Hi Mara, our customers run roll-forming and light steel framing lines, and their people spend too much of the day carrying small parts between benches. I want a self-driving delivery robot that takes over those trips. It finds its way by laser scanners, with no tracks in the floor, and raises its load to bench height. Plan on 100 a year.

It carries 30 kg, carrier included. The carriers are 300 x 340 mm and have a round hole and a slot for 22 mm pins, 178 mm apart along the short side. People put them on and take them off. Benches are 850 to 1,000 mm high, and the load surface must come level with any of them. It should do 1 m/s with the load down, run an 8-hour shift and recharge overnight at our existing dock, whose two contacts sit 55 and 84 mm above the floor. Keep it under 600 mm wide, able to turn on the spot inside an 800 mm circle, and under 70 kg so two people can get it on a pallet. Floors are level concrete with steps up to 3 mm.

It works among people, so it has to stop for anyone in its way and must not crush a hand. It will get shoved: 200 N anywhere shouldn't damage it or tip it over. Somebody will also put a foot on a scanner, so allow 500 N there. Oil drips from above mustn't reach the battery, and one person should be able to swap the battery with the robot standing on the floor. We're a sheet-metal and machine shop. There's no hard tooling at this volume, and our tumbler only takes small pieces.

## Design

## What the trips ask for

I budget 55 kg for the robot, but adding up the pieces with the complete lift gives about 63 kg. I use the heavier figure: 93 kg loaded, or 912 N on the floor.

- **Driving:** 0.5 m/s² plus 2 % rolling drag is 93 × 0.5 + 18 = 65 N.
- **Lifting:** the 8.5 kg head with 30 kg on it weighs 378 N.
- **Energy:** 100 W average for 8 h is 800 Wh.
- **Abuse:** 200 N at the raised platform, and 500 N on a scanner.

## Layout: a wide base under a narrow cabinet

The 350 x 380 mm platform takes the carrier and sets the cabinet's plan. Battery, wheels and scanners go into a base 513 mm wide and 640 mm long.

| Choice | Option | At the brief's limits | Result |
|---|---|---|---|
| Steering | One steered front wheel, fixed rear wheels on the rear castor line | Front corner sweeps 543 mm from the turning point: a 1,086 mm circle | Loses |
| | Two driven wheels amidships | Outermost corner at 350 mm: a 701 mm circle | Chosen |
| Ground contact | Six wheels fixed to one frame | A dip under the middle pair takes away its grip | Loses |
| | Drive wheel and front castor on a rocker | Drive wheel follows ±9 mm | Chosen |
| Lift | Scissor with 300 mm arms, starting at 10° | 378 / tan 10° = 2.1 kN to start | Loses |
| | Screw and four guide rods | 378 N, the same at every height | Chosen |
| Scanners | One, 270° | A quarter of the surroundings unseen while the tail swings | Loses |
| | Two on opposite corners | All round | Chosen |

## Keeping the drive wheels on the floor

Each rocker turns on a 12 mm pin, 140 mm ahead of the axle. The castor swivel is 82 mm ahead of the pin, so the drive wheel takes about a third of the pivot's load and payload adds to grip. A spring, (112 − 75) mm × 1.0 N/mm = 37 N, presses the arm's tail down. The battery lies mostly behind the axle to hold the robot's tail down.

Driving needs 65 N × 0.07 m / 2 = 2.3 N m per wheel, against 5 N m rated. A quick stop at 1.2 m/s² needs 93 × 1.2 × 0.07 / 2 = 3.9 N m. The 140 mm wheels turn at 136 rpm for 1 m/s.

Steps set the spring. With only 17 N from each, I estimate 338 N on the front castors and 261 N on the drive wheels. A 63 mm castor would need 0.47 × 338 = 159 N to climb 3 mm from rest, and the tyres would grip with about 0.6 × 261 = 157 N, which falls just short.

The two springs press with 40 N more than that. This takes 40 × 197 / 382 = 21 N off the rear castors, which keep 292 N. The front castors touch the floor 62 mm ahead of the pivot, so the drive wheels gain (40 × 197 + 21 × 62) / 202 = 45 N and carry 306 N, and the front castors carry 314 N. A full load then needs 0.47 × 314 = 148 N from rest, against 0.6 × 306 = 184 N of grip. That is 148 × 0.07 / 2 = 5.2 N m per wheel, for a moment, from motors that peak at 12 N m.

## Raising 30 kg without a wobble

A 16 x 5 ball screw is driven through a 2:1 belt. The motor needs 378 × 0.005 / (2π × 0.9) / 2 = 0.17 N m of its 0.64. At 100 mm/s it turns at 2,400 rpm.

If the belt breaks, the load turns the screw with about 0.27 N m. A second brake of 1 N m sits on the screw itself.

Four 16 mm rods run in 103 mm long two-cage bushes. With the head raised, 200 N acts 290 mm above them. If each rod carries a quarter as a plain cantilever, that is 50 × 290 / 402 mm³ = 36 MPa, against more than 300 MPa at yield for shaft steel.

Four rods and a screw would bind if their centres disagreed. The bush seats are therefore bored in one set-up, as are the rod seats. The shelf under the screw has 5.5 mm holes for M4 screws, and is tightened only after the carriage has been run down.

## Hands, shins and feet

A stop from 1 m/s takes 1² / (2 × 1.2) = 0.42 m. The scanners guard 0.7 m ahead, which leaves 0.28 s to react.

The lowered head stops 37 mm above the cabinet. A pressure-sensitive edge stands 4 mm below its rim, trips under 30 N and reverses the lift. The last 80 mm run at 10 mm/s. Above that, at 100 mm/s, the edge's 3 mm of overtravel leaves 3 / 100 = 0.03 s for the reaction and half the braking time. The delays of relay and driver have to be worked out, and the descent slowed if they need longer.

The front scanner stands on a 20 mm tube that reaches 132 mm past its support: 500 × 132 / 725 mm³ = 91 MPa, and S235 yields at 235 MPa.

## Pieces for a shop without hard tools

| Family | Material | Process | What it asks of the shape |
|---|---|---|---|
| Base shell | ABS, 3 mm | Vacuum formed, routed | 1° draft, round corners |
| Tray, battery tunnel, tubes | Steel S235 | Laser and brake or saw, then welded | Notches, slots and pegs locate the pieces |
| Cabinet covers, door, hatch | Aluminium 5052-H32, 2 mm | Laser, brake; hatch rolled | Cut edges broken 0.3 mm by brushing, as they don't fit the tumbler |
| Cabinet frame | Aluminium 6063-T6 slot profile | Sawn, drilled, tapped | Square ends |
| Shelf, top plate, carriage, lift plate | Aluminium 6061-T6, 8 mm | Laser, then bored | Seats in one set-up |
| Swing arm, clamp cap, clevis, plinth | Aluminium 6061-T6 | Milled | Open pockets and slots |
| Lift rods | Hardened shaft steel | Faced and tapped | Ground surface left alone |
| Belt guard | PETG | Printed | Flat floor on the bed |

An injection mould for the shell is ruled out by the tooling limit.

**Bought:** hub motors with brakes, castors, battery, scanners, drivers, computer, safety relay, lift servo, ball screw, bushes, bellows, safety edge, switches and lamps.

## Leads that cross moving joints

Motor leads leave the hollow wheel shafts in a slack bow. All base leads rise through three rubber sleeves of 32 mm bore. The head's three leads hang in a loop behind a sheet guard, clear of the carriage.

## Building it and getting back in

Weld and coat the chassis, then fit rear castors and rockers from below. Scanners, deck plate and plinth follow, then frame, lift, covers and head. The shell then comes down over everything, and battery, strap and hatch go in last.

For a battery change, four hatch screws, two strap screws and three plugs come out, and the 9 kg pack slides rearward on two runners. A rear door gives access to the computer, control board and lift motor. With a flat battery, a knob behind each flank's 60 mm opening frees the wheel brake.

## Check against the brief

| Target | Verdict |
|---|---|
| 100 a year, no hard tooling | Met by the processes above |
| 30 kg payload | Motors and screw brake hold by calculation; the whole load path and an off-centre load to be tested |
| Carrier, 22 mm pins at 178 mm | Met; one pin is 3 mm taller, so it enters first |
| Benches 850 to 1,000 mm | Met: 840 to 1,040 mm |
| 1 m/s | Met with the head down: 136 rpm, where 150 W at 5 N m gives 30 rad/s or 286 rpm; limited to 0.3 m/s raised |
| 8 h, overnight charge | 960 Wh against 800 Wh, and 5 h for a full charge at 5 A; average draw to be tested. A pack worn below 800 / 960 = 83 % no longer lasts the shift, and has to be replaced by then |
| Dock contacts at 55 and 84 mm | Heights met; the strips lie about 5 mm behind the skirt, so the dock's reach is to be tested |
| Under 600 mm wide, 800 mm circle | Met without the feet: 515 mm over the screw heads, 701 mm. With them the width is **missed** with the head up, at 0.67 m, and so is the circle with a foot at each corner, at 0.67 × √2 = 0.95 m; in travel it is 0.54 × √2 = 0.76 m, to be checked with the feet's own size |
| Under 70 kg | About 63 kg without the feet and low scanning, to be weighed with them; over my own 55 kg budget |
| 3 mm steps | Met from rest with a full load by calculation, 184 N of grip against 148 N; the grip on the real floor to be tested |
| 200 N without damage | Rods hold by calculation; head studs, frame, covers and shell to be tested |
| 200 N without tipping | **Missed** |
| 500 N on a scanner | Front beam holds by calculation; the scanner itself, rear beam, welds, plates and studs to be tested |
| Stops for people | **Missed** for anyone lying below the scanners' view; otherwise to be tested |
| No crushed hand | To be tested, above all at 100 mm/s and where the feet draw in |
| Drips kept off the battery | Closed deck plate over it; to be tested |
| One-person battery change | Met by layout: the 9 kg pack is 160 mm wide, and the narrowest part of its way out, the tunnel, 164 mm |

**Tipping.** Empty and lowered, the robot goes over sideways at 618 × 0.186 / 0.84 = 137 N. Raised, with the castors swung inward, it takes about 100 N. A forward shove lifts the rear castors earlier still, at an estimated 72 N with the head up, as the wheel springs lighten them. Holding 200 N at 1.04 m needs wheels 0.34 m either side of the middle, or 0.67 m across. That breaks the 600 mm limit, so I keep the width for travel and report the shortfall. The base needs feet on every side, at least 200 × 0.84 / 618 = 0.27 m from the middle in travel, that lock out at 0.34 m before the head may rise. Their floor clearance, their weight and their force on toes or fingers as they draw in have to be worked out. With the head up they break the width limit and, set at the corners, the turning circle, which needs the buyer's answer.

**Other weak spots.** The scanners look about 220 mm above the floor and there is no bumper, so low objects go unseen, and so does a leg stretched out on the floor. A second, lower scanning plane must stop the wheels too, looking out above the castors and the frame over them, which reaches 118 mm, 122 mm at the rear scanner's seat and 142 mm at the front scanner's seat. Its slots in the skirt have to be worked out, and whether it finds a leg must be tested, as anything lower stays unseen. The base also stands out 82 mm beyond the platform at each side and 130 mm at the front, so at a closed bench the carrier must be lifted across a gap. The feet, out whenever the head is up, widen it to at least 340 − 175 = 165 mm at the side and 340 − 190 = 150 mm at the front. Whether people may lift 30 kg across that, or the benches can be given room underneath, is a question for the buyer.

The model that follows doesn't have the feet or the low scanning yet. Both must be in it, and tested, before release.

design.py (build123d, millimetres) builds the pieces and their assembly, and ends with product, the parts list, where each made piece names the folder of its shop programs. Its other words: bodies: what moves as one, the first standing still; joins: how the copies of a body hold; joints: a tree, each at 0 in the pose drawn; stops: copies that meet at the end of a range; couples: gears, screws, belts and cables; rolls: how it runs on the floor; springs: their two ends; cables: drawn only; order: each copy with the way it comes from, and how far; show: about six seconds of the product at work; along: threaded on before the wire is fixed; slings: cloth or cord fast to two bodies; carries: the load of its use; yearly: how many are made in a year; spec: the ratings, loads, sizes and flows of such a product; drives: what moves each axis; tools: tool points with their payload; unit: two parts of one bought reducer or screw. Part 1 of 4:

FILE: design.py
"""Factory service robot: a differential-drive base under a cabinet with a lifting head. The front is -y."""
import math
from collections import Counter
from functools import cache

from build123d import *


LOW = (Align.CENTER, Align.CENTER, Align.MIN)
HIGH = (Align.CENTER, Align.CENTER, Align.MAX)
UP, DOWN, FRONT, REAR, LEFT, RIGHT = (0, 0, 1), (0, 0, -1), (0, -1, 0), (0, 1, 0), (1, 0, 0), (-1, 0, 0)
SIDES = (1, -1)
PITCH = {3: 0.5, 4: 0.7, 5: 0.8, 6: 1, 8: 1.25, 10: 1.5}
CLEAR = {3: 3.4, 4: 4.5, 5: 5.5, 6: 6.6, 8: 9}
LEAD_IN = 0.5
EDGE_BREAK = 0.3  # brushed on to the cut edges of large sheet pieces that a hand meets


def grid(x, y, about=(0, 0)):
    """Four points, x and y to each side of a centre."""
    return [(about[0] + i * x, about[1] + j * y) for j in (-1, 1) for i in SIDES]


def ring(diameter, angles, about=(0, 0)):
    """Points on a bolt circle."""
    return [(about[0] + diameter / 2 * math.cos(math.radians(a)), about[1] + diameter / 2 * math.sin(math.radians(a))) for a in angles]


DIAGONALS = (45, 135, 225, 315)

# Shell
BASE_W, BASE_L, HEM, DECK = 513, 640, 25, 195
END_R, SIDE_R, CORNER_R, DECK_EDGE_R = 560, 4000, 75, 10
SHELL_T = 3
SHELL_DRAFT = 1  # the skirt leans in to leave its forming tool
WELL_DEEP, WELL_BLEND = 4, 3
WELL = (380, -203, 243, 256, 12)  # width, front, rear, reach toward the lidars, corner radius
SHELL_WINDOW = (362, -197, 234, 256.5, 6)  # the shell lifts off over cabinet and head
LIGHT_L, LIGHT_H, LIGHT_R, LIGHT_Z = 344, 6.4, 2.5, 170
DOCK_L, DOCK_H, DOCK_R, DOCK_Z = 124, 8.5, 1.5, (55, 84)
SKIRT_SCREW_X, SKIRT_SCREW_Z = 71.5, 30.5
SKIRT_SCREW_Y = 110  # side screws
RELEASE_WAY = 60  # an opening in each flank for the wheel brake's release knob

# Battery hatch in the rear skirt
HATCH_W, HATCH_TOP, HATCH_T, HATCH_R, HATCH_SCREW_Z, HATCH_GAP = 240, 182, 2, 5, 103, 0.05
HATCH_WAY, HATCH_WAY_R = [(86, HEM - 15), (86, 124), (112, 124), (112, 176)], 6  # half its outline: wider above, for the strap

# Lidars on two opposite corners
LIDAR_X, LIDAR_Y, LIDAR_Z = 180, 236, 160
LIDAR_W, LIDAR_R, LIDAR_BODY_H, LIDAR_HEAD_D, LIDAR_HEAD_H = 50, 10, 41, 40, 33
LIDAR_PLAY, LIDAR_WAY = 0.8, 55
PAD_W, PAD_R, PAD_T, PAD_BEVEL, GLUE_LINE = 66, 13, 5, 3, 0.1
PAD_GROOVES, PAD_GROOVE_W, PAD_GROOVE_DEEP = [s * y for s in SIDES for y in (8, 12, 16)], 1.5, 2.5

# Lidar mounts, and the light bar behind the skirt
LIDAR_SCREWS = grid(17, 17)
LIDAR_BRACKET_T, SEAT_T, LEVEL_EAR = 5, 4, 8
LEVEL_STUDS, LEVEL_STUD_LS, LEVEL_STUD_TOP, THIN_NUT_H = [(34, 18), (-34, 18), (0, -35)], (30, 50), LIDAR_Z + 6, 3
LIDAR_BEAM, LIDAR_BEAM_ENDS = 20, (-22, 185)
LIDAR_SOCKETS = [(LIDAR_W / 2 + 3, s * 7, 6) for s in SIDES]
LENS_T, LENS_SUNK, LENS_EAR, LENS_BACK = 6, 0.4, 178, -275
LIGHT_BOARD_L, LIGHT_BOARD_W, LIGHT_BOARD_DROP, LIGHT_BOARD_Y, BOARD_T = 280, 22, 4, -270, 1.6
LIGHT_SCREWS, LIGHT_PLUG = (-66, 66), (20, -9)
TONGUE_W, TONGUE_FOOT = 20, LIGHT_Z - 8

# Chassis
TRAY_Z, SHEET_T = 85, 3
TRAY_TOP = TRAY_Z + SHEET_T
TUBE, TUBE_T, TUBE_R = 30, 2, 3
TUBE_TOP = TRAY_TOP + TUBE
BOLT_X, BOLT_Y = 165, 110
CABINET_BOLTS = grid(BOLT_X, BOLT_Y)
SIDE_X, BEAM_END = 99, 219
SIDE_OUTSIDE, CROSS_BACK = SIDE_X + TUBE / 2, TUBE / 2 - BOLT_Y
POST_D, POST_THREAD, DECK_PLATE_Z = 20, 14, 184
POST_L, PEG_HOLE, PEG_L = DECK_PLATE_Z - TUBE_TOP, 12, TUBE + SHEET_T - 0.5
TENON_L, TENON_PLAY = 2.5, 0.2
DECK_PLATE = (372, -215, 240, 260, 8)
CABLE_HOLE, CABLE_WAYS = 40, [(126, 141), (-126, 141), (126, -141)]
SLEEVE_D, SLEEVE_BORE, SLEEVE_L, SLEEVE_Z = CABLE_HOLE + 0.6, 32, 24, DECK_PLATE_Z - 2
TAB_W, TAB_HEAD, TAB_T, TAB_GAP, TAB_SUNK = 14, 20, 6, 0.1, 3
TAB_BACK = SHELL_T + TAB_GAP + TAB_T
WELD_NUT_HOLE = 8
WHEEL_BAY_X, WHEEL_BAY_Y, TRAY_NOSE, TRAY_SHOULDER = 128, 76, 92, -141
TRAY_VENT, TRAY_VENT_Y = (96, 124), -200
MOTOR_LEAD_WAYS = [(s * 140, 152) for s in SIDES]

# Battery and the tunnel that it slides in
BATTERY, BATTERY_PAD_T, RUNNER_W, RUNNER_X = (160, 250, 138), 3, 16, 60
BOX_T, BOX_TOP, BOX_FRONT, BOX_END = 2, 98, -55, 300  # the battery lies behind the axle, and holds the tail down
BOX_W, BOX_L = 2 * SIDE_X - TUBE, BOX_END - BOX_FRONT
BOX_WINDOW, BOX_WINDOW_YS = (76, 70), (0, 84, 168, 252)
STRAP_PAD, STRAP_PAD_T, STRAP_PAD_SQUEEZE, STRAP_PAD_Z = (100, 40), 10, 3, 70
BATTERY_Z, BATTERY_FRONT = HEM + BOX_T + BATTERY_PAD_T, BOX_FRONT + BOX_T + STRAP_PAD_T - STRAP_PAD_SQUEEZE
BATTERY_TOP, BATTERY_REAR = BATTERY_Z + BATTERY[2], BATTERY_FRONT + BATTERY[1]
STRAP_L, STRAP_H, STRAP_REACH, STRAP_SCREW_Z = 218, 28, 20, 150
LUG_W, LUG_T, LUG_HOLE = 20, 6, 8.6
SOCKET_X, SOCKET_Z, FUSE_Z, FUSE_DEEP, CASE_T = 48, 66, 89, 45, 2

# Dock contacts
CONTACT_L, CONTACT_H, CONTACT_T, CONTACT_R, CONTACT_SUNK = 57, 12, 12, 3, 8
CONTACT_SCREW_X, CONTACT_THREAD, LUG_SPACER_L, LUG_SPACER_HOLE = 20, 8.5, 5, 9
BLOCK_W, BLOCK_NECK, BLOCK_Z, BLOCK_FACE, BLOCK_T = 124, 104, (45, 94), -310, 12
LEDGE_W, LEDGE_L, LEDGE_H = 26, 20, 15
BLOCK_SCREWS = [(s * (BLOCK_W - LEDGE_W) / 2, BLOCK_FACE + BLOCK_T + LEDGE_L / 2) for s in SIDES]

# Drive wheels, suspension and castors
WHEEL_D, TYRE_W, TRACK = 140, 45, 400
AXLE_Z, AXLE_D, AXLE_FLATS = WHEEL_D / 2, 16, 14
# The body rests on the rockers' pivots and the rear castors, so the pivots lie well forward.
ARM_X, ARM_W, ARM_R, ARM_AXLE, ARM_SPRING, ARM_L, ARM_HEEL = 150, 32, 12, 140, 197, 216, 166
PIVOT_Z, PIVOT_D, BUSH_D, BUSH_L, BUSH_FLANGE = AXLE_Z - ARM_R, 12, 14, 12, 1
ARM_SWING = 3.6
NOSE_FRONT, NOSE_BACK, NOSE_TOP, NOSE_CHIN = -48, -8, TRAY_Z - PIVOT_Z, 17
NOSE_THREADS, CASTOR_BRACKET_T = grid(9, 12, (0, (NOSE_FRONT + NOSE_BACK) / 2)), 10
CLAMP_L, CLAMP_H, CLAMP_GAP, CHANNEL_W = 44, 14, 1, AXLE_D + 0.1
# The cap bridges the motor's hollow shaft: its M6 screws are tightened crosswise to 3 N m and no more, with threadlocker.
CLAMP_SCREWS, CLAMP_THREAD = grid(9, 15), 13
SEAT_D, SEAT_DEEP, ROD_HOLE = 25, 2, 13
CLEVIS_GAP, CHEEK, CLEVIS_L, CLEVIS_BASE = ARM_W + 2 * BUSH_FLANGE + 0.4, 8, 60, 10
CLEVIS_W, CLEVIS_Y = CLEVIS_GAP + 2 * CHEEK, ARM_AXLE - BOLT_Y  # its foot lies under the cross member
CLEVIS_SCREWS = grid(10, 24, (0, CLEVIS_Y))
CLIP_GROOVE_D, CLIP_GROOVE_W, PIN_END = 11.5, 1.1, 2
SPRING_D, SPRING_WIRE, SPRING_COILS, SPRING_L, SPRING_FREE = 24, 2, 15, 75, 112
SPRING_Y, SPRING_Z = ARM_SPRING - ARM_AXLE, AXLE_Z - SEAT_DEEP
SPRING_TOP = SPRING_Z + SPRING_L
BRACKET_T, BRACKET_W, BRACKET_TIP, BRACKET_TENON = 4, 50, 167, 20
GUIDE_D, GUIDE_STEM, GUIDE_END, GUIDE_THREAD, BUMP_L, DROOP_D, DROOP_T, DROOP_PAD_T = 16, 8, HEM, 18, 10, 24, 4, 5
SWING_SLOPE = math.tan(math.radians(ARM_SWING))
BUMP_Z = PIVOT_Z + (ARM_R - SEAT_DEEP) / math.cos(math.radians(ARM_SWING)) + (ARM_SPRING + GUIDE_D / 2) * SWING_SLOPE
DROOP_Z = PIVOT_Z - (ARM_SPRING + DROOP_D / 2) * SWING_SLOPE - DROOP_PAD_T
CASTOR_X, CASTOR_Y = 186, 222
CASTORS = grid(CASTOR_X, CASTOR_Y)
CASTOR_D, CASTOR_W, CASTOR_TRAIL, CASTOR_PLATE, CASTOR_HOLES = 63, 22, 20, 60, 24

# Electronics
BOARD_W, BOARD_L, BOARD_AT, STANDOFF_H = 100, 70, (88, -10), 8
BOARD_HOLES = grid(BOARD_W / 2 - 4, BOARD_L / 2 - 4)
BOARD_PLUGS = {"supply": (-34, 27), "computer": (-20, 28), "wheel driver": (-6, 28), "safety relay": (11, 28), "call button": (27, 28),
               "light bar": (-32, -28), "charge relay": (-16, -28), "fan": (0, -28), "left eye": (16, -28), "right eye": (32, -28), "battery": (45, -14)}
EAR, EAR_T, SOCKET_H = 10, 2, 6

# Cabinet
CAB_W, CAB_R = 350, 12
CAB_L = 380  # depth
PLINTH_Z, PLINTH_T, BAND_H, PANEL_H, NECK_H, HEAD_H, PLATFORM_T = 197, 12, 112, 375, 37, 102, 5
BAND_Z = PLINTH_Z + PLINTH_T
PANEL_Z = BAND_Z + BAND_H
HEAD_Z = PANEL_Z + PANEL_H + NECK_H
PLATFORM_Z = HEAD_Z + HEAD_H
TOP = PLATFORM_Z + PLATFORM_T
SKIN_T, SEAM, PLATFORM_EDGE_R = 2, 0.5, 3
EYE_X, EYE_Z, EYE_HOLE = 57, TOP - 57, 19.2
PIN_X, PIN_D, PIN_HEIGHTS, PIN_SPIGOT, PIN_STUD = 89, 22, (28, 25), 12, 17
BELLOWS_W, BELLOWS_L, FOLD_DEEP, FOLDS, CLOTH_T = 334, 364, 20, 14, 0.8

# Cabinet frame
PLINTH_POCKET, PLINTH_POCKET_R, PLINTH_FLOOR = (296, 326), 12, 4
FLOOR_Z = PLINTH_Z + PLINTH_FLOOR
SPACER_D, SPACER_SPIGOT, SPACER_SPIGOT_L = 20, 12, 2.5
SPACER_H = PLINTH_Z - DECK_PLATE_Z - SHEET_T
PROFILE, PROFILE_CORE, SLOT_W, SLOT_LIP, SLOT_DEEP, SLOT_ROOM = 20, 4.2, 5, 1.8, 6.3, 11.2
FRAME_X, FRAME_Y = (CAB_W - PROFILE) / 2 - SKIN_T, 168
FRAME_INSIDE = FRAME_X - PROFILE / 2
UPRIGHTS = grid(FRAME_X, FRAME_Y)
BAND_RAILS, PANEL_RAILS = (265, 305), (341, 660)
RAIL_L, PROFILE_THREAD = 2 * FRAME_Y - PROFILE, 16
SKIN_SCREW_Y, HEAD_SCREW_Y, HEAD_THREAD = 30, (30, 120), 9
RIB, RIB_L, RIB_LEVELS = (20, 15, 2), 296, (212, 303, 325)
PLATE_T = 8
SHELF_Z, SHELF_W, SHELF_L = PANEL_RAILS[0] + PROFILE / 2, 344, 280
SHELF_SCREWS, SHELF_SCREW_HOLE = grid(FRAME_X, 110), 5.5  # the shelf floats until the lift has been run down on to it
SHELF_WINDOW, SHELF_WINDOWS = (60, 60), [*grid(114, 96), (-85, 0)]
SHELF_WAY, SHELF_WAY_Y = (80, 60), 85
TOP_PLATE_Z = 682
UPRIGHT_L = TOP_PLATE_Z - BAND_Z

# Cable holders
P_CLIP_W, P_CLIP_T, P_CLIP_SCREW, P_CLIP_END = 10, 1.2, 8, 13
BUNDLE_D, LOOM_D, LEAD_D, EYE_LOOM_D, PAIR_D = 12, 10, 8, 7, 6
LOOM_X, LOOM_HOLE, BOARD_LOOM_Y = FRAME_INSIDE - P_CLIP_T - LOOM_D / 2, 24, 42
EYE_CLIP_AT = (138, 34)
LIFT_LEAD_X, COMPUTER_LEAD_XS, BUTTON_LOOM_ZS = -46, (27, -36), (365, 520)
BATTERY_CLIP_AT, LIDAR_CLIP_AT, NOSE_CLIP_AT, DOCK_CLIP_AT = (126, 212), (168, -152), (LIGHT_PLUG[0], -190), (78, -141)
LOOP_GUARD_X, LOOP_GUARD_W, LOOP_GUARD_Z, LOOP_GUARD_T, LOOP_GUARD_FLANGE = 104, 88, 455, 1, 20
LOOP_GUARD_SCREWS = [s * (LOOP_GUARD_W + LOOP_GUARD_FLANGE) / 2 for s in SIDES]

# Safety edge under the head's rim
EDGE_INSET, EDGE_PLAY, EDGE_PROUD, EDGE_LEAD_Y, EDGE_NOTCH = SKIN_T + 0.5, 1, 4, 75, 8
EDGE_X = (CAB_W / 2 - EDGE_INSET + BELLOWS_W / 2 + EDGE_PLAY) / 2

# Lift
STROKE, SCREW_LEAD, SCREW_L = 200, 5, 300
SCREW_Z = TOP_PLATE_Z - SCREW_L
HOUSING_D, HOUSING_SPIGOT, HOUSING_SPIGOT_L, HOUSING_BORE, HOUSING_LIP = 58, 34, 4, 32, 26
BEARING_PAIR, CAP_NIP = 20, 0.2  # the cap bears on the outer rings before it meets the housing
HOUSING_H, HOUSING_SEAT = SCREW_Z - CAP_NIP - SHELF_Z - PLATE_T, BEARING_PAIR - CAP_NIP
HOUSING_SCREWS = ring(48, DIAGONALS)
COLLAR_D, COLLAR_BORE, COLLAR_L = 17.5, 12.1, 3
NUT_D, NUT_SEAT, NUT_SCREWS = 28, 28.03, ring(38, (0, 45, 135, 180, 225, 315))
CARRIAGE_Z, CARRIAGE_ARM, CARRIAGE_HUB = 426, 36, 76
RODS, ROD_D, ROD_THREAD, ROD_SCREW_HOLE = grid(100, 100), 16, 16, 8.4
LIFT_PLATE_Z = 754
ROD_SEAT, ROD_SUNK = 16.02, 4
ROD_Z = CARRIAGE_Z + PLATE_T - ROD_SUNK
ROD_L = LIFT_PLATE_Z + ROD_SUNK - ROD_Z
LINEAR_BUSH_D, LINEAR_BUSH_L, LINEAR_BUSH_RIM, LINEAR_BUSH_FLANGE, LINEAR_BUSH_PCD = 32, 103, 54, 8, 43
LINEAR_BUSH_FOOT = TOP_PLATE_Z + PLATE_T + (LINEAR_BUSH_FLANGE - LINEAR_BUSH_L) / 2
TOP_BEARING_D, TOP_BEARING_SEAT = 26, 26.03
STOP_D, STOP_GRIP = 26, 0.97
TOP_STOP_L = LINEAR_BUSH_FOOT - CARRIAGE_Z - PLATE_T - STROKE
LOW_STOP_L = LIFT_PLATE_Z - LINEAR_BUSH_FOOT - LINEAR_BUSH_L
HEAD_POST_L, HEAD_POST_AF, HEAD_POST_THREAD = PLATFORM_Z - LIFT_PLATE_Z - PLATE_T, 17, 14
STUD_L, STUD_OUT = 30, 13
BELLOWS_Z, BELLOWS_FRAME_T = TOP_PLATE_Z + PLATE_T, 4
BELLOWS_H = LIFT_PLATE_Z - BELLOWS_Z - 2 * BELLOWS_FRAME_T
BELLOWS_SCREWS, BELLOWS_EAR_R = [(s * 139, y) for s in SIDES for y in (-135, 65)], 7
WINDOW_TIP, WINDOW_BASE, WINDOW_R = 45, (128, 150), 10
TOP_LIMIT, LOW_LIMIT, LIMIT_HOLE, LIMIT_L, LIMIT_GAP = (50, 50), (-46, -46), 12.5, 80, 5
ANTENNAS, ANTENNA_HOLE, ANTENNA_STUD = [(-50, s * 50) for s in SIDES], 12.5, 16
BELT_PITCH, BELT_W, BELT_TEETH, MOTOR_TEETH, SCREW_TEETH = 3, 9, 100, 24, 48
MOTOR_R, SCREW_R = (teeth * BELT_PITCH / math.tau for teeth in (MOTOR_TEETH, SCREW_TEETH))
BELT_RUNS = BELT_TEETH * BELT_PITCH - math.pi * (MOTOR_R + SCREW_R)
MOTOR_Y = -(BELT_RUNS + math.sqrt(BELT_RUNS**2 - 8 * (SCREW_R - MOTOR_R) ** 2)) / 4
PULLEY_Z, PULLEY_HUB_L, PULLEY_FLANGE, PULLEY_FACE = SCREW_Z - 36, 7.5, 1.2, 10.1
PULLEY_L = PULLEY_HUB_L + 2 * PULLEY_FLANGE + PULLEY_FACE
PULLEY_BORES, END_THREAD, END_WASHER_T = (10, 11), 10, 1.2
KEYS = {8: (2, 8, 1.2, 1), 10: (3, 16, 1.8, 1.4), 11: (4, 16, 2.5, 1.8)}  # DIN 6885 A, by shaft: side, length, depth in shaft and in hub
BRAKE_D, BRAKE_H, BRAKE_FLANGE, BRAKE_BORE, BRAKE_HUB_L, BRAKE_SCREWS = 56, 32, 3, 8, 10, ring(48, (90, 210, 330))
MOTOR_W, MOTOR_L, MOTOR_PILOT, MOTOR_SCREWS = 60, 118, 50, ring(70, DIAGONALS)  # 60 mm servo flange
MOTOR_PLATE, MOTOR_SLOTS, MOTOR_SLIDE = (110, 70, 4), grid(45, 20), 6
GUARD_W, GUARD_H, GUARD_T, GUARD_BOSS, GUARD_SCREWS = 64, 34, 2, 12, [(s * 36, -25) for s in SIDES]

# Rear face
DOOR_W, DOOR_H, DOOR_R, DOOR_Z, DOOR_GAP, DOOR_FLANGE, DOOR_SWING = 240, 200, 14, 472, 2, 12, 110
HINGE_X, HINGE_ZS, HINGE_T = (DOOR_W - DOOR_GAP) / 2, (DOOR_Z - 55, DOOR_Z + 55), 6
HINGE_HOLES = [(13, -12), (13, 12)]
HINGE_BRACKET_H, HINGE_BRACKET_SCREWS = 160, (-35, 0, 35)
LOCK_X, LOCK_HOLE, LOCK_FLATS, LOCK_GRIP = -90, 19.2, 16.2, 16.2
STRIKE_X, STRIKE_W, STRIKE_H, STRIKE_PLAY = -108, 30, 60, 0.6
BUTTON_X, BUTTON_ZS, BUTTON_HOLE = -132, {"call": 655, "reset": 620, "release": 585}, 19.2
STOP_Z, STOP_HOLE, STOP_KEYWAY, STOP_KEYED = 615, 22.3, 3.2, 24.1  # IEC 60947-5-1 D22, with its key recess
PORT_Z, FAN_X, SPEAKER_X, CHARGE_HOLE = 265, 0, -60, 16.2
SWITCH_AT, CHARGE_AT = (90, 282), (-104, 282)
BARREL_FLATS, FLAT_PLAY = {22: 20, 16: 14.6}, 0.2  # by thread: what is twisted in use has two flats, and so has its hole
FAN_SCREWS, SPEAKER_SCREWS = grid(25, 25, (FAN_X, PORT_Z)), grid(21, 21, (SPEAKER_X, PORT_Z))
GRILLE_SLOT, GRILLE_PITCH = 4, 7
VENT_L, VENT_Z, VENT_ROWS, VENT_COLUMNS = 60, 660, 4, 3
DOOR_SWITCH_AT, DOOR_SWITCH_L, DOOR_SWITCH_GAP = (-108, 402), 50, 2
SWITCH_BRACKET_XS, SWITCH_BRACKET_H, SWITCH_BRACKET_DEEP = (-148, -124, -92), 24, 24

# Boxed electrical units: case size, screws to each ear, sockets on top, cooling grooves, centre, level
UNITS = {
    "Computer": ((130, 90, 34), (-30, 30), [(x, 34) for x in range(-54, 55, 18)], 7, (0, 88), SHELF_Z + PLATE_T),
    "Wheel driver": ((130, 90, 30), (-30, 30), [*((x, 34) for x in range(-50, 51, 20)), (-50, -34)], 5, (70, -70), FLOOR_Z),
    "Lift driver": ((100, 76, 34), (-25, 25), [*((x, 27) for x in (-38, -19, 0, 19, 38)), (-38, -27), (38, -27)], 5, (-84, -119), FLOOR_Z),
    "Safety relay": ((110, 76, 23), (0,), [*((x, y) for y in (-27, 27) for x in range(-45, 46, 18)), (-36, 0), (36, 0)], 0, (-81, 60), FLOOR_Z),
    "Contactor": ((40, 60, 34), (0,), [(x, y) for y in (-20, 0, 20) for x in (-9, 9)], 0, (99, 60), FLOOR_Z),
    "Precharge unit": ((40, 28, 20), (0,), [(-10, 0), (10, 0)], 0, (114, 2), FLOOR_Z),
    "Minus bar": ((34, 40, 20), (0,), grid(9, 10), 0, (55, 2), FLOOR_Z),
    "Converter": ((54, 70, 30), (0,), [(x, -25) for x in (-18, 0, 18)], 5, (28, 66), FLOOR_Z),
    "Charge relay": ((56, 40, 24), (0,), [(x, y) for y in (-11, 11) for x in (-18, 0, 18)], 0, (-100, -30), FLOOR_Z),
    "Inertial unit": ((32, 36, 14), (0,), [(0, 0)], 0, (0, 0), FLOOR_Z),
}
SHELF_UNITS, CABINET_UNITS = list(UNITS)[:1], list(UNITS)[1:]


def at(point, normal=UP, x_dir=None):
    """A place on a face, its z pointing out of the face."""
    return Location(Plane(point, x_dir=x_dir, z_dir=normal))


def on_level(points, z, normal=UP):
    return [at((x, y, z), normal, (1, 0, 0)) for x, y in points]


def on_rear(x, z, behind=0):
    return at((x, CAB_L / 2 - behind, z), REAR, (-1, 0, 0))


def unit_screws(names):
    """The screws in the ears of these units, in plan."""
    return [(x + s * (size[0] + EAR) / 2, y + v) for size, ears, _, _, (x, y), _ in map(UNITS.get, names) for s in SIDES for v in ears]


def clip_at(d, point, normal, side):
    """A P-clip's bore and its place on a face: the cables pass over the point, and the screw stands to this side of them."""
    return d, at(Vector(point) + Vector(side) * (d / 2 + P_CLIP_SCREW), normal, side)


# Clips by what carries them: slot nuts in the frame, or threads in the shelf's edges, the lift plate and the deck plate
RAIL_CLIPS = {
    "left foot": clip_at(BUNDLE_D, (FRAME_INSIDE, 0, PANEL_RAILS[0]), RIGHT, REAR),
    "board": clip_at(BUNDLE_D, (FRAME_INSIDE, BOARD_LOOM_Y, PANEL_RAILS[0]), RIGHT, REAR),
    "right foot": clip_at(LOOM_D, (-FRAME_INSIDE, 0, PANEL_RAILS[0]), LEFT, REAR),
    "left top": clip_at(LEAD_D, (FRAME_INSIDE, 0, PANEL_RAILS[1]), RIGHT, REAR),
    "right top": clip_at(LOOM_D, (-FRAME_INSIDE, 0, PANEL_RAILS[1]), LEFT, REAR),
}
UPRIGHT_CLIPS = {name: clip_at(LOOM_D, (-FRAME_INSIDE, FRAME_Y - LOOM_D / 2 - P_CLIP_SCREW, z), LEFT, REAR)
                 for name, z in zip(("button foot", "button top"), BUTTON_LOOM_ZS)}
SHELF_CLIPS = {name: clip_at(d, (x, way[1] * SHELF_L / 2, SHELF_Z + PLATE_T / 2), way, LEFT) for name, d, x, way in (
    ("lift motor", LOOM_D, LIFT_LEAD_X, FRONT), ("computer left", LOOM_D, COMPUTER_LEAD_XS[0], REAR), ("computer right", LEAD_D, COMPUTER_LEAD_XS[1], REAR))}
HEAD_CLIPS = {"head": clip_at(EYE_LOOM_D, (*EYE_CLIP_AT, LIFT_PLATE_Z + PLATE_T), UP, REAR)}
DECK_CLIPS = {name: clip_at(d, (i * x, j * y, DECK_PLATE_Z), DOWN, side) for name, d, (x, y), i, j, side in (
    ("load", BUNDLE_D, BATTERY_CLIP_AT, 1, 1, LEFT), ("charge", PAIR_D, BATTERY_CLIP_AT, -1, 1, RIGHT),
    ("front lidar", LEAD_D, LIDAR_CLIP_AT, 1, 1, FRONT), ("rear lidar", LEAD_D, LIDAR_CLIP_AT, -1, -1, REAR),
    ("nose", PAIR_D, NOSE_CLIP_AT, 1, 1, RIGHT), ("dock", PAIR_D, DOCK_CLIP_AT, 1, 1, REAR))}
CABINET_CLIPS = {**RAIL_CLIPS, **UPRIGHT_CLIPS, **SHELF_CLIPS, **HEAD_CLIPS}
CLIPS = {**CABINET_CLIPS, **DECK_CLIPS}


def clip_places(clips, bore=None):
    """The places of these clips, or of those with one bore."""
    return [place for d, place in clips.values() if bore in (d, None)]


def clip_screws(clips):
    """The screws of these clips, in plan."""
    return [tuple(place.position)[:2] for place in clip_places(clips)]


def tapped(d, depth):
    """A blind thread with its run-out, down from each current location."""
    Cylinder(d / 2, depth, align=HIGH, mode=Mode.SUBTRACT)
    Cylinder((d - PITCH[d]) / 2, depth + 2 * PITCH[d], align=HIGH, mode=Mode.SUBTRACT)


def holes(points, d):
    """Round holes in the current sketch."""
    with Locations(*points):
        Circle(d / 2, mode=Mode.SUBTRACT)


def windows(points, size, radius):
    with Locations(*points):
        RectangleRounded(*size, radius, mode=Mode.SUBTRACT)


def flatted(d, across):
    """A circle with two flats, about the origin."""
    with BuildSketch() as shape:
        Circle(d / 2)
        Rectangle(2 * d, across, mode=Mode.INTERSECT)
    return shape.sketch


def bores(places, d, depth):
    """Flat-bottomed holes in the current part."""
    with Locations(*places):
        Cylinder(d / 2, depth, align=HIGH, mode=Mode.SUBTRACT)


def lead_ins(places, d, size=LEAD_IN):
    with Locations(*places):
        Cone(d / 2, d / 2 + size, size, align=HIGH, mode=Mode.SUBTRACT)


def turned(outline):
    """A body of revolution about z from its (radius, z) outline."""
    with BuildPart() as body:
        with BuildSketch(Plane.XZ):
            with BuildLine():
                Polyline(*outline, close=True)
            make_face()
        revolve(axis=Axis.Z)
    return body.part


def sleeve(outside, bore, length, z=0):
    with BuildPart() as body:
        with BuildSketch(Plane.XY.offset(z)):
            Circle(outside / 2)
            Circle(bore / 2, mode=Mode.SUBTRACT)
        extrude(amount=length)
    return body.part


def bent_section(plane, corners, t, radius=None):
    """The section of a bent strip, from the corners of its middle line; the inside radius is one thickness unless given."""
    points, radius = [Vector(*p) for p in corners], radius or t
    normals = [(b - a).normalized().rotate(Axis.Z, 90) for a, b in zip(points, points[1:])]
    shifts = [(m + n) / (1 + m.dot(n)) * t / 2 for m, n in zip(normals[:1] + normals, normals + normals[-1:])]
    left, right = ([p + s * shift for p, shift in zip(points, shifts)] for s in SIDES)
    with BuildSketch(plane) as section:
        Polygon(*right, *reversed(left), align=None)
        for k in range(1, len(points) - 1):
            inner, outer = (left, right) if normals[k - 1].cross(normals[k]).Z > 0 else (right, left)
            fillet(section.vertices().sort_by_distance(outer[k])[0], radius + t)
            fillet(section.vertices().sort_by_distance(inner[k])[0], radius)
    return section.sketch


def brushed(blank, t, size):
    """A sheet piece with the cut edges of both its sides broken by this size; 0 leaves it as the laser cuts it."""
    if not size:
        return blank
    with BuildPart() as piece:
        add(blank)
        sides = [face for face in piece.faces() if 2 * face.area > t * sum(edge.length for edge in face.edges())]  # wider than the sheet is thick
        borders = Counter(edge for face in sides for edge in face.edges())  # where a bend begins, two of them share an edge
        chamfer([edge for edge, count in borders.items() if count == 1 and not edge.is_closed], size)  # round holes are drawn plain
    return piece.part


# ---------------------------------------------------------------- shell

def lean(z):
    """How far the skirt has leant in at this height."""
    return (z - HEM) * math.tan(math.radians(SHELL_DRAFT))


def base_plan(inset, z=0):
    """The base from above: bowed ends and sides with round corners."""
    with BuildSketch(Plane.XY.offset(z)) as plan:
        Circle(BASE_L)
        for s in SIDES:
            with Locations(Location((0, s * (END_R - BASE_L / 2)), 90 * s)):
                Circle(END_R - inset, mode=Mode.INTERSECT)
            with Locations(Location((s * (SIDE_R - BASE_W / 2), 0), 90)):
                Circle(SIDE_R - inset, mode=Mode.INTERSECT)
        fillet(plan.vertices(), CORNER_R - inset)
    return plan.sketch


def deck_plan(width, front, rear, reach, radius, grow=0, z=0):
    """A rectangle round the cabinet, cut back at the two lidars."""
    with BuildSketch(Plane.XY.offset(z)) as plan:
        with Locations((0, (front + rear) / 2)):
            Rectangle(width + 2 * grow, rear - front + 2 * grow)
        Rectangle(2 * (reach + grow), 2 * BASE_L, rotation=-45, mode=Mode.INTERSECT)
        fillet(plan.vertices(), radius + grow)
    return plan.sketch


def shell_body(wall, bottom=HEM):
    """The shell's outside, or with a wall the room inside it."""
    spread = wall * math.tan(math.radians(22.5))
    with BuildPart() as body:
        extrude(base_plan(wall + lean(bottom), bottom), DECK - wall - bottom, taper=SHELL_DRAFT)
        fillet(body.edges().group_by(Axis.Z)[-1], DECK_EDGE_R - wall)
        extrude(deck_plan(*WELL, spread, DECK - WELL_DEEP - wall), WELL_DEEP + 1, taper=-45, mode=Mode.SUBTRACT)
        fillet(body.faces().sort_by(Axis.Z)[-1].inner_wires()[0].edges(), WELL_BLEND + SHELL_T - wall)
        fillet(body.faces().filter_by(Plane.XY).sort_by(Axis.Z)[-2].edges(), WELL_BLEND + wall)
    return body.part


def skirt_arc(turn):
    """Radius of the skirt, and its distance from the middle, on the face that lies this far round from the front."""
    return (SIDE_R, BASE_W / 2) if turn % 180 else (END_R, BASE_L / 2)


def on_skirt(turn, along, z=SKIRT_SCREW_Z):
    """A place on the skirt's outside, z pointing out and y up."""
    (radius, half), tilt = skirt_arc(turn), math.radians(SHELL_DRAFT)
    arc = Rot(0, 0, turn) * Pos(0, radius - half, z) * Rot(0, 0, math.degrees(math.asin(along / radius)))
    return arc * at((0, lean(z) - radius, 0), (0, -math.cos(tilt), math.sin(tilt)), (1, 0, 0))


def hatch_way():
    with BuildSketch() as way:
        Polygon(*HATCH_WAY, *[(-x, z) for x, z in reversed(HATCH_WAY)], align=None)
        fillet(way.vertices(), HATCH_WAY_R)
    return way.sketch


SKIRT_SCREWS = [on_skirt(turn, s * along) for turn, along in ((0, SKIRT_SCREW_X), (90, SKIRT_SCREW_Y), (270, SKIRT_SCREW_Y)) for s in SIDES]
HATCH_SCREWS = [on_skirt(180, s * SIDE_X, z) for z in (SKIRT_SCREW_Z, HATCH_SCREW_Z) for s in SIDES]
TABS = SKIRT_SCREWS + HATCH_SCREWS[:2]
HATCH = on_skirt(180, 0, HEM) * Pos(0, 0, HATCH_GAP) * Rot(-90, 0, 0)
LIDARS = [Location((s * LIDAR_X, -s * LIDAR_Y, 0), (0, 0, 135 - 90 * s)) for s in SIDES]  # y points to the robot's middle


def make_shell():
    with BuildPart() as shell:
        add(shell_body(0))
        add(shell_body(SHELL_T, HEM - 5), mode=Mode.SUBTRACT)
        with BuildSketch(Plane.XZ.offset(BASE_L / 2 + 1)):
            with Locations((0, LIGHT_Z)):
                RectangleRounded(LIGHT_L, LIGHT_H, LIGHT_R)
            with Locations(*[(0, z) for z in DOCK_Z]):
                RectangleRounded(DOCK_L, DOCK_H, DOCK_R)
        extrude(amount=-40, mode=Mode.SUBTRACT)
        with BuildSketch(Plane.XY.offset(DECK)):
            with Locations(*LIDARS):
                RectangleRounded(LIDAR_WAY, LIDAR_WAY, LIDAR_R)
            add(deck_plan(*SHELL_WINDOW))
        extrude(amount=-WELL_DEEP - SHELL_T - 1, mode=Mode.SUBTRACT)
        extrude(Plane.XZ.offset(-BASE_L / 2 - 1) * hatch_way(), 40, dir=FRONT, mode=Mode.SUBTRACT)
        bores([at((s * BASE_W / 2, 0, AXLE_Z), (s, 0, 0)) for s in SIDES], RELEASE_WAY, 2 * SHELL_T)
        with Locations(*SKIRT_SCREWS, *HATCH_SCREWS):
            Hole(CLEAR[5] / 2, 2 * SHELL_T)
    return shell.part


HATCH_HALF_ANGLE = math.degrees(HATCH_W / (2 * END_R + HATCH_T))
HATCH_HOLES = [HATCH.inverse() * place for place in HATCH_SCREWS]


def make_battery_hatch(edge_break=EDGE_BREAK):
    """Rolled to the skirt; its origin is the middle of its lower inside edge, and it bulges toward -y."""
    with BuildPart() as hatch:
        with BuildSketch():
            with Locations((0, END_R)):
                Circle(END_R + HATCH_T)
                Circle(END_R, mode=Mode.SUBTRACT)
            Polygon((0, END_R), *ring(4 * END_R, (270 - HATCH_HALF_ANGLE, 270 + HATCH_HALF_ANGLE), (0, END_R)), align=None, mode=Mode.INTERSECT)
        extrude(amount=HATCH_TOP - HEM)
        fillet(hatch.edges().sort_by(SortBy.LENGTH)[:4], HATCH_R)
        with Locations(*HATCH_HOLES):
            Cylinder(CLEAR[5] / 2, 4 * HATCH_T, mode=Mode.SUBTRACT)
    return brushed(hatch.part, HATCH_T, edge_break)


def make_lidar_plate():
    with BuildPart() as plate:
        with BuildSketch():
            RectangleRounded(PAD_W, PAD_W, PAD_R)
        extrude(amount=PAD_T)
        chamfer(plate.edges().group_by(Axis.Z)[-1], PAD_BEVEL)
        with BuildSketch():
            RectangleRounded(LIDAR_W + 2 * LIDAR_PLAY, LIDAR_W + 2 * LIDAR_PLAY, LIDAR_R + LIDAR_PLAY)
            with Locations(*[(s * PAD_W / 2, y) for s in SIDES for y in PAD_GROOVES]):
                SlotOverall(2 * PAD_GROOVE_DEEP, PAD_GROOVE_W)
        extrude(amount=PAD_T, mode=Mode.SUBTRACT)
    return plate.part


def make_light_lens():
    """A light guide: its nose fills the slot, its ears are bonded behind the skirt, and the LEDs face its back edge."""
    front = lean(LIGHT_Z + LENS_T / 2)
    with BuildPart() as lens:
        with BuildSketch():
            for half, inset in ((LIGHT_L / 2 - LIGHT_R, LENS_SUNK), (LENS_EAR, SHELL_T + 0.05)):
                radius = END_R - front - inset
                y = END_R - BASE_L / 2 - math.sqrt(radius**2 - half**2)
                with BuildLine():
                    Polyline((-half, y), (-half, LENS_BACK), (half, LENS_BACK), (half, y))
                    RadiusArc((half, y), (-half, y), radius)
                make_face()
        extrude(amount=LENS_T)
    return lens.part


def make_light_board():
    with BuildPart() as board:
        with BuildSketch():
            with Locations((0, -LIGHT_BOARD_DROP)):
                RectangleRounded(LIGHT_BOARD_L, LIGHT_BOARD_W, 2)
            holes([(x, 0) for x in LIGHT_SCREWS], 3.2)
        extrude(amount=BOARD_T)
    return board.part


def make_lidar_bracket():
    """Carries a lidar on three studs, whose nuts level its scan plane."""
    with BuildPart() as bracket:
        with BuildSketch():
            Polygon(*LEVEL_STUDS[:2], LIDAR_SCREWS[1], LEVEL_STUDS[2], LIDAR_SCREWS[0], align=None)
            offset(amount=LEVEL_EAR)
            holes(LIDAR_SCREWS, CLEAR[3])
            holes(LEVEL_STUDS, CLEAR[6])
        extrude(amount=LIDAR_BRACKET_T)
    return bracket.part


def make_lidar_seat():
    """Welded on the frame under a lidar, and tapped for its studs afterwards."""
    with BuildPart() as seat:
        with BuildSketch():
            Polygon(*LEVEL_STUDS, align=None)
            offset(amount=LEVEL_EAR)
            holes(LEVEL_STUDS, 6)
        extrude(amount=SEAT_T)
    return seat.part


# ---------------------------------------------------------------- chassis

CASTOR_SCREWS = [p for c in CASTORS for p in grid(CASTOR_HOLES, CASTOR_HOLES, c)]
WELD_NUTS = CASTOR_SCREWS[8:]
PIVOTS = [Pos(s * ARM_X, -ARM_AXLE, PIVOT_Z) for s in SIDES]
TRAY_CLEVIS_SCREWS = [(s * ARM_X + x, y - ARM_AXLE) for s in SIDES for x, y in CLEVIS_SCREWS]


def make_chassis_tray(edge_break=EDGE_BREAK):
    """Its notches, slots and holes locate the tabs, posts, spring brackets and tunnel for welding."""
    notch = TAB_BACK + lean(TRAY_TOP) - lean(SKIRT_SCREW_Z) + TENON_PLAY / 2
    with BuildPart() as tray:
        with BuildSketch():
            add(base_plan(TAB_BACK - TAB_SUNK + lean(TRAY_TOP)))
            windows([(0, BOX_FRONT + BASE_L / 2)], (BOX_W + 2 * TENON_PLAY, BASE_L), 0.2)
            windows([(s * (WHEEL_BAY_X + BASE_W / 2), 0) for s in SIDES], (BASE_W, 2 * WHEEL_BAY_Y), 8)
            windows([(s * (TRAY_NOSE + BASE_W / 2), TRAY_SHOULDER - BASE_L / 2) for s in SIDES], (BASE_W, BASE_L), 20)
            windows([(0, TRAY_VENT_Y)], TRAY_VENT, 12)
            windows([(0, BLOCK_FACE)], (BLOCK_NECK + 0.6, 2 * BLOCK_T), 0.2)
            windows([(0, BLOCK_FACE)], (BLOCK_W - 2 * LEDGE_W - 4, 2 * (BLOCK_T + LEDGE_L)), 4)
            windows([Location(tuple(tab.position)[:2], Plane(tab).x_dir.get_signed_angle(Vector(1, 0, 0))) for tab in TABS],
                    (TAB_W + 2 * TENON_PLAY, 2 * notch), 0.1)
            windows([(s * (SIDE_OUTSIDE + BRACKET_T / 2), SPRING_Y) for s in SIDES], (BRACKET_T + TENON_PLAY, BRACKET_TENON + 2 * TENON_PLAY), 0.1)
            holes(CABINET_BOLTS, PEG_HOLE)
            holes(MOTOR_LEAD_WAYS, CABLE_HOLE)
            holes(TRAY_CLEVIS_SCREWS, CLEAR[6])
            holes(BLOCK_SCREWS, CLEAR[5])
            holes(WELD_NUTS, WELD_NUT_HOLE)
        extrude(amount=SHEET_T)
    return brushed(tray.part, SHEET_T, edge_break)


def tab_reach(turn, along):
    """Where a tube's axis meets the back of its tab, and the mitre there."""
    radius, half = skirt_arc(turn)
    angle = math.asin(along / radius)
    return (radius - lean(TUBE_TOP) - TAB_BACK - along * math.sin(angle)) / math.cos(angle) - radius + half, math.degrees(angle)


FLANK_REACH, FLANK_MITRE = tab_reach(90, BOLT_Y)
FRONT_REACH, FRONT_MITRE = tab_reach(0, SKIRT_SCREW_X)
REAR_REACH, REAR_MITRE = tab_reach(180, SIDE_X)
# Frame tubes along x: each end as (place, mitre), then the holes through both walls as (place, diameter)
TUBES = {
    "Cross member": ((-FLANK_REACH, -FLANK_MITRE), (FLANK_REACH, FLANK_MITRE), [(s * BOLT_X, PEG_HOLE) for s in SIDES]),
    "Side member": ((CROSS_BACK, 0), (REAR_REACH, -REAR_MITRE), [(BATTERY_REAR - LUG_T / 2, LUG_HOLE)]),
    "Nose member": ((BOLT_Y + TUBE / 2, 0), (FRONT_REACH, -FRONT_MITRE), []),
    "Outrigger": ((SIDE_OUTSIDE, 0), (FLANK_REACH, -FLANK_MITRE), [(BOLT_X, PEG_HOLE)]),
    "Castor beam": ((SIDE_OUTSIDE, 0), (BEAM_END, 0), []),
}


def box_tube(name):
    start, end, drilled = TUBES[name]
    corners = [(x + y * math.tan(math.radians(mitre)), y) for (x, mitre), y in ((start, TUBE), (start, -TUBE), (end, -TUBE), (end, TUBE))]
    with BuildPart() as tube:
        with BuildSketch(Plane.YZ):
            RectangleRounded(TUBE, TUBE, TUBE_R)
            RectangleRounded(TUBE - 2 * TUBE_T, TUBE - 2 * TUBE_T, TUBE_R - TUBE_T, mode=Mode.SUBTRACT)
        extrude(amount=BASE_L, both=True)
        with BuildSketch():
            Polygon(*corners, align=None)
            for x, d in drilled:
                holes([(x, 0)], d)
        extrude(amount=TUBE, both=True, mode=Mode.INTERSECT)
    return tube.part


def make_cross_member():
    return box_tube("Cross member")


def make_side_member():
    return box_tube("Side member")


def make_nose_member():
    return box_tube("Nose member")


def make_outrigger():
    return box_tube("Outrigger")


def make_castor_beam():
    return box_tube("Castor beam")


def make_lidar_beam():
    """Reaches over the front castor to the lidar there, which stands over its origin."""
    start, end = LIDAR_BEAM_ENDS
    with BuildPart() as beam:
        with BuildSketch(Plane.YZ.offset(start)):
            RectangleRounded(LIDAR_BEAM, LIDAR_BEAM, TUBE_R)
            RectangleRounded(LIDAR_BEAM - 2 * TUBE_T, LIDAR_BEAM - 2 * TUBE_T, TUBE_R - TUBE_T, mode=Mode.SUBTRACT)
        extrude(amount=end - start)
    return beam.part


PEG_D = PEG_HOLE - 0.2


def make_deck_post():
    """Its peg passes through the tube into the tray; the top is faced and tapped after welding."""
    r, peg, c = POST_D / 2, PEG_D / 2, LEAD_IN
    with BuildPart() as post:
        add(turned([(0, -PEG_L), (peg - c, -PEG_L), (peg, c - PEG_L), (peg, 0), (r, 0), (r, POST_L), (0, POST_L)]))
        with Locations((0, 0, POST_L)):
            tapped(8, POST_THREAD)
    return post.part


HATCH_TAB_SCREWS = [(0, 0), (0, HATCH_SCREW_Z - SKIRT_SCREW_Z)]

def skirt_tab(screws):
    """Hangs by its shoulders in a notch of the tray, and closes a tube's end but for two vents."""
    foot, shoulder, top = (z - SKIRT_SCREW_Z for z in (HEM, TRAY_TOP + TAB_BACK * math.sin(math.radians(SHELL_DRAFT)), TUBE_TOP))
    half = [(TAB_W / 2, foot), (TAB_W / 2, shoulder), (TAB_HEAD / 2, shoulder), (TAB_HEAD / 2, top)]
    with BuildPart() as tab:
        with BuildSketch() as outline:
            Polygon(*half, *[(-x, y) for x, y in reversed(half)], align=None)
            fillet(outline.vertices().group_by(Axis.Y)[0], 2)
            holes(screws, 5)
        extrude(amount=TAB_T)
    return tab.part


def make_skirt_tab():
    return skirt_tab(HATCH_TAB_SCREWS[:1])


def make_hatch_tab():
    return skirt_tab(HATCH_TAB_SCREWS)


def make_battery_box(edge_break=EDGE_BREAK):
    """A tunnel welded between the side members and against the tray, open to the rear; its origin is under its front wall."""
    side, mid, rim, relief = (BOX_W - BOX_T) / 2, BOX_T / 2, BOX_TOP - HEM, 3 * BOX_T
    with BuildPart() as box:
        extrude(bent_section(Plane.XZ.offset(-relief), [(-side, rim), (-side, mid), (side, mid), (side, rim)], BOX_T), BOX_L - relief, dir=REAR)
        extrude(bent_section(Plane.YZ, [(mid, rim), (mid, mid), (2 * relief, mid)], BOX_T), BOX_W / 2 - relief, both=True)
        with BuildSketch():  # drains between the runners
            with Locations(*[(0, y - BOX_FRONT) for y in BOX_WINDOW_YS]):
                RectangleRounded(*BOX_WINDOW, 10)
        extrude(amount=BOX_T, mode=Mode.SUBTRACT)
    return brushed(box.part, BOX_T, edge_break)


RUNNER_L = BOX_L - 3 * BOX_T


def make_battery_pad():
    """A runner for the battery."""
    with BuildPart() as runner:
        with BuildSketch():
            RectangleRounded(RUNNER_W, RUNNER_L, 5)
        extrude(amount=BATTERY_PAD_T)
    return runner.part


def make_strap_pad():
    """Drawn free; the strap presses the battery into it."""
    with BuildPart() as pad:
        with BuildSketch():
            RectangleRounded(*STRAP_PAD, 5)
        extrude(amount=STRAP_PAD_T)
    return pad.part


def make_battery_strap():
    """An angle over the battery's upper rear edge, which is its origin."""
    mid = SHEET_T / 2
    with BuildPart() as strap:
        extrude(bent_section(Plane.YZ, [(-STRAP_REACH, mid), (mid, mid), (mid, -STRAP_H)], SHEET_T), STRAP_L / 2, both=True)
        bores([at((s * SIDE_X, SHEET_T, STRAP_SCREW_Z - BATTERY_TOP), REAR) for s in SIDES], CLEAR[6], SHEET_T)
    return strap.part


LUG_SCREW = (0, STRAP_SCREW_Z - TUBE_TOP)


def make_strap_lug():
    """Its square tenon stands in a hole of the side member."""
    with BuildPart() as lug:
        with BuildSketch() as outline:
            Rectangle(LUG_W, LUG_SCREW[1] + LUG_W / 2, align=(Align.CENTER, Align.MIN))
            fillet(outline.vertices().group_by(Axis.Y)[-1], 5)
            Rectangle(LUG_T, 2 * LUG_T)
            holes([LUG_SCREW], 6)
        extrude(amount=LUG_T)
    return lug.part


TONGUE_Y = LIGHT_BOARD_Y + BOARD_T + STANDOFF_H
TONGUE_THREADS = [at((x, TONGUE_Y, LIGHT_Z - DECK_PLATE_Z), FRONT, (1, 0, 0)) for x in LIGHT_SCREWS]


def make_deck_plate():
    """Roofs the battery and its plugs, and holds the base's leads under it; two tongues carry the light board."""
    mid = SHEET_T / 2
    tongue = [(DECK_PLATE[1], mid), (TONGUE_Y + mid, mid), (TONGUE_Y + mid, TONGUE_FOOT - DECK_PLATE_Z)]
    with BuildPart() as plate:
        with BuildSketch():
            add(deck_plan(*DECK_PLATE))
            holes(CABLE_WAYS, CABLE_HOLE)
            holes(CABINET_BOLTS, SPACER_SPIGOT + 0.3)
            holes(clip_screws(DECK_CLIPS), 4)
        extrude(amount=SHEET_T)
        for x in LIGHT_SCREWS:
            extrude(bent_section(Plane.YZ.offset(x), tongue, SHEET_T), TONGUE_W / 2, both=True)
        bores(TONGUE_THREADS, 3, SHEET_T)
    return plate.part


def make_cable_sleeve():
    """Seals a cable way through deck plate and plinth."""
    return sleeve(SLEEVE_D, SLEEVE_BORE, SLEEVE_L)


def make_deck_spacer():
    r, spigot, bore, c = SPACER_D / 2, SPACER_SPIGOT / 2, CLEAR[8] / 2, LEAD_IN
    return turned([(bore, -SPACER_SPIGOT_L), (spigot - c, -SPACER_SPIGOT_L), (spigot, c - SPACER_SPIGOT_L), (spigot, 0), (r, 0), (r, SPACER_H), (bore, SPACER_H)])


def make_control_board():
    with BuildPart() as board:
        with BuildSketch():
            RectangleRounded(BOARD_W, BOARD_L, 3)
            holes(BOARD_HOLES, 3.2)
        extrude(amount=BOARD_T)
    return board.part


CONTACT_SCREWS = [(s * CONTACT_SCREW_X, z) for z in DOCK_Z for s in SIDES]
LUG_SCREWS = [(0, z) for z in DOCK_Z]
CONTACT_THREADS = [(x * CONTACT_SCREW_X, 0) for x in (-1, 0, 1)]
LEDGES = [(x, TRAY_Z - LEDGE_H / 2) for x, _ in BLOCK_SCREWS]
LEDGE_THREADS = on_level([(x, y - BLOCK_FACE) for x, y in BLOCK_SCREWS], TRAY_Z)


def make_contact_block():
    """The insulator behind the dock slots; its face is y = 0, and its neck stands in the tray."""
    with BuildPart() as block:
        with BuildSketch(Plane.XZ):
            for width, top in ((BLOCK_W, TRAY_Z), (BLOCK_NECK, BLOCK_Z[1])):
                with Locations((0, (BLOCK_Z[0] + top) / 2)):
                    Rectangle(width, top - BLOCK_Z[0])
            holes(CONTACT_SCREWS, CLEAR[4])
            holes(LUG_SCREWS, LUG_SPACER_HOLE)
        extrude(amount=-BLOCK_T)
        with BuildSketch(Plane.XZ.offset(-BLOCK_T)):
            with Locations(*LEDGES):
                Rectangle(LEDGE_W, LEDGE_H)
        extrude(amount=-LEDGE_L)
        with BuildSketch(Plane.XZ):
            with Locations(*[(0, z) for z in DOCK_Z]):
                RectangleRounded(CONTACT_L + 0.4, CONTACT_H + 0.4, CONTACT_R + 0.2)
        extrude(amount=-CONTACT_SUNK, mode=Mode.SUBTRACT)
        bores(LEDGE_THREADS, 5, LEDGE_H)
    return block.part


def make_dock_contact():
    with BuildPart() as contact:
        with BuildSketch():
            RectangleRounded(CONTACT_L, CONTACT_H, CONTACT_R)
        extrude(amount=-CONTACT_T)
        chamfer(contact.edges().group_by(Axis.Z)[-1], LEAD_IN)
        with Locations(*CONTACT_THREADS):
            tapped(4, CONTACT_THREAD)
    return contact.part


# ---------------------------------------------------------------- suspension

ARM_THREADS = [(x, ARM_AXLE + y) for x, y in CLAMP_SCREWS]


def arm_profile():
    """The swing arm from the side, about its pivot: a rocker with a castor on its nose and the drive wheel behind."""
    with BuildSketch() as profile:
        Polygon((NOSE_FRONT + NOSE_CHIN, -ARM_R), (ARM_HEEL, -ARM_R), (ARM_HEEL + ARM_R, 0), (ARM_L, 0), (ARM_L, ARM_R), (NOSE_BACK, ARM_R),
                (NOSE_BACK, NOSE_TOP), (NOSE_FRONT, NOSE_TOP), (NOSE_FRONT, NOSE_CHIN - ARM_R), align=None)
        fillet(profile.vertices().filter_by(lambda v: v.X < ARM_L - 1 and v.Y < NOSE_TOP - 1), 10)
    return profile.sketch


def make_swing_arm():
    cheeks = [at((s * ARM_W / 2, 0, 0), (s, 0, 0)) for s in SIDES]
    with BuildPart() as arm:
        extrude(Plane.YZ * arm_profile(), ARM_W / 2, both=True)
        bores(cheeks[:1], BUSH_D, ARM_W)
        lead_ins(cheeks, BUSH_D)
        with Locations((0, ARM_AXLE, ARM_R)):  # takes the lower flat of the motor's shaft
            Box(ARM_W, CHANNEL_W, AXLE_FLATS, mode=Mode.SUBTRACT)
        chamfer(arm.edges().filter_by(Axis.X).filter_by_position(Axis.Z, ARM_R - 0.1, ARM_R + 0.1).sort_by_distance((0, ARM_AXLE, ARM_R))[:2], LEAD_IN)
        with Locations(*on_level(ARM_THREADS, ARM_R), *on_level(NOSE_THREADS, NOSE_TOP)):
            tapped(6, CLAMP_THREAD)
        bores([Pos(0, ARM_SPRING, ARM_R)], SEAT_D, SEAT_DEEP)
        bores([Pos(0, ARM_SPRING, ARM_R)], ROD_HOLE, ARM_R)
    return arm.part


BRACKET_CASTOR = (CASTOR_X - ARM_X, ARM_AXLE - CASTOR_Y)
BRACKET_THREADS = grid(CASTOR_HOLES, CASTOR_HOLES, BRACKET_CASTOR)


def make_castor_bracket():
    """Carries a front castor out to the shell's corner; the pivot lies under its origin, and the other side's is turned over."""
    (x, y), half = BRACKET_CASTOR, CASTOR_PLATE / 2 + 1
    with BuildPart() as bracket:
        with BuildSketch() as outline:
            Polygon((x - half, y - half), (x + half, y - half), (x + half, y + half), (ARM_W / 2, NOSE_BACK), (-ARM_W / 2, NOSE_BACK),
                    (-ARM_W / 2, NOSE_FRONT), align=None)
            fillet(outline.vertices(), 5)
            holes(NOSE_THREADS, CLEAR[6])
            holes(BRACKET_THREADS, 6)
        extrude(amount=CASTOR_BRACKET_T / 2, both=True)
    return bracket.part


def make_clamp_cap():
    with BuildPart() as cap:
        with BuildSketch(Plane.XY.offset(CLAMP_GAP)):
            RectangleRounded(ARM_W, CLAMP_L, 3)
            holes(CLAMP_SCREWS, CLEAR[6])
        extrude(amount=CLAMP_H)
        Box(ARM_W, CHANNEL_W, AXLE_FLATS, mode=Mode.SUBTRACT)
        chamfer(cap.edges().filter_by(Axis.X).group_by(Axis.Z)[0].sort_by_distance((0, 0, 0))[:2], LEAD_IN)
    return cap.part


CLEVIS_FRONT, CLEVIS_BACK, CLEVIS_STEP = -ARM_R, CLEVIS_Y + CLEVIS_L / 2, CLEVIS_BASE + 1


def make_clevis():
    """Its cheeks reach forward of its foot, round the pivot."""
    top = TRAY_Z - PIVOT_Z
    cheeks = [at((s * CLEVIS_W / 2, 0, 0), (s, 0, 0)) for s in SIDES]
    with BuildPart() as clevis:
        with BuildSketch(Plane.XY.offset(top)):
            with Locations((0, (CLEVIS_FRONT + CLEVIS_BACK) / 2)):
                RectangleRounded(CLEVIS_W, CLEVIS_BACK - CLEVIS_FRONT, 2)
            holes(CLEVIS_SCREWS, 6)
        extrude(amount=-top - ARM_R)
        with Locations((0, CLEVIS_Y, top - CLEVIS_BASE)):
            Box(CLEVIS_GAP, 2 * CLEVIS_L, top + ARM_R, align=HIGH, mode=Mode.SUBTRACT)
        with Locations((0, CLEVIS_Y - CLEVIS_L, top)):  # room for the arm's nose
            Box(CLEVIS_W, CLEVIS_L, CLEVIS_STEP, align=HIGH, mode=Mode.SUBTRACT)
        chamfer(clevis.edges().filter_by(Axis.Y).group_by(Axis.Z)[0].sort_by_distance((0, CLEVIS_Y, 0))[:2], LEAD_IN)
        bores(cheeks[:1], PIVOT_D, CLEVIS_W)
        lead_ins(cheeks[:1], PIVOT_D)
    return clevis.part


PIN_FIT = 0.03  # f7 in the bushes
PIN_GROOVE = CLEVIS_W / 2 + 0.1
PIN_HALF = PIN_GROOVE + CLIP_GROOVE_W + PIN_END


def make_pivot_pin():
    with BuildPart() as pin:
        Cylinder((PIVOT_D - PIN_FIT) / 2, 2 * PIN_HALF)
        chamfer(pin.edges().filter_by(GeomType.CIRCLE), LEAD_IN)
        for z in (PIN_GROOVE, -PIN_GROOVE - CLIP_GROOVE_W):  # DIN 471 grooves
            add(sleeve(PIVOT_D + 2, CLIP_GROOVE_D, CLIP_GROOVE_W, z), mode=Mode.SUBTRACT)
    return pin.part


GUIDE_BODY, GUIDE_L, GUIDE_TAP = SPRING_TOP - BUMP_Z - BUMP_L, SPRING_TOP - GUIDE_END, 14


def make_guide_rod():
    r, stem = GUIDE_D / 2, GUIDE_STEM / 2
    with BuildPart() as rod:
        add(turned([(0, 0), (r - LEAD_IN, 0), (r, -LEAD_IN), (r, LEAD_IN - GUIDE_BODY), (r - LEAD_IN, -GUIDE_BODY), (stem, -GUIDE_BODY),
            (stem, 1 - GUIDE_L), (stem - 1, -GUIDE_L), (0, -GUIDE_L)]))
        tapped(8, GUIDE_TAP)
    return rod.part


def make_bump_stop():
    return sleeve(GUIDE_D, GUIDE_STEM * STOP_GRIP, BUMP_L)


def make_droop_pad():
    """The arm's tail lands on it as the body nods or the wheel drops."""
    return sleeve(DROOP_D, GUIDE_STEM * STOP_GRIP, DROOP_PAD_T)


def make_droop_disc():
    """Screwed up the guide rod to set the wheel's droop, and jammed by its nut."""
    return sleeve(DROOP_D, GUIDE_STEM, DROOP_T)


def make_wheel_spring():
    return sleeve(SPRING_D, SPRING_D - 2 * SPRING_WIRE, SPRING_L)
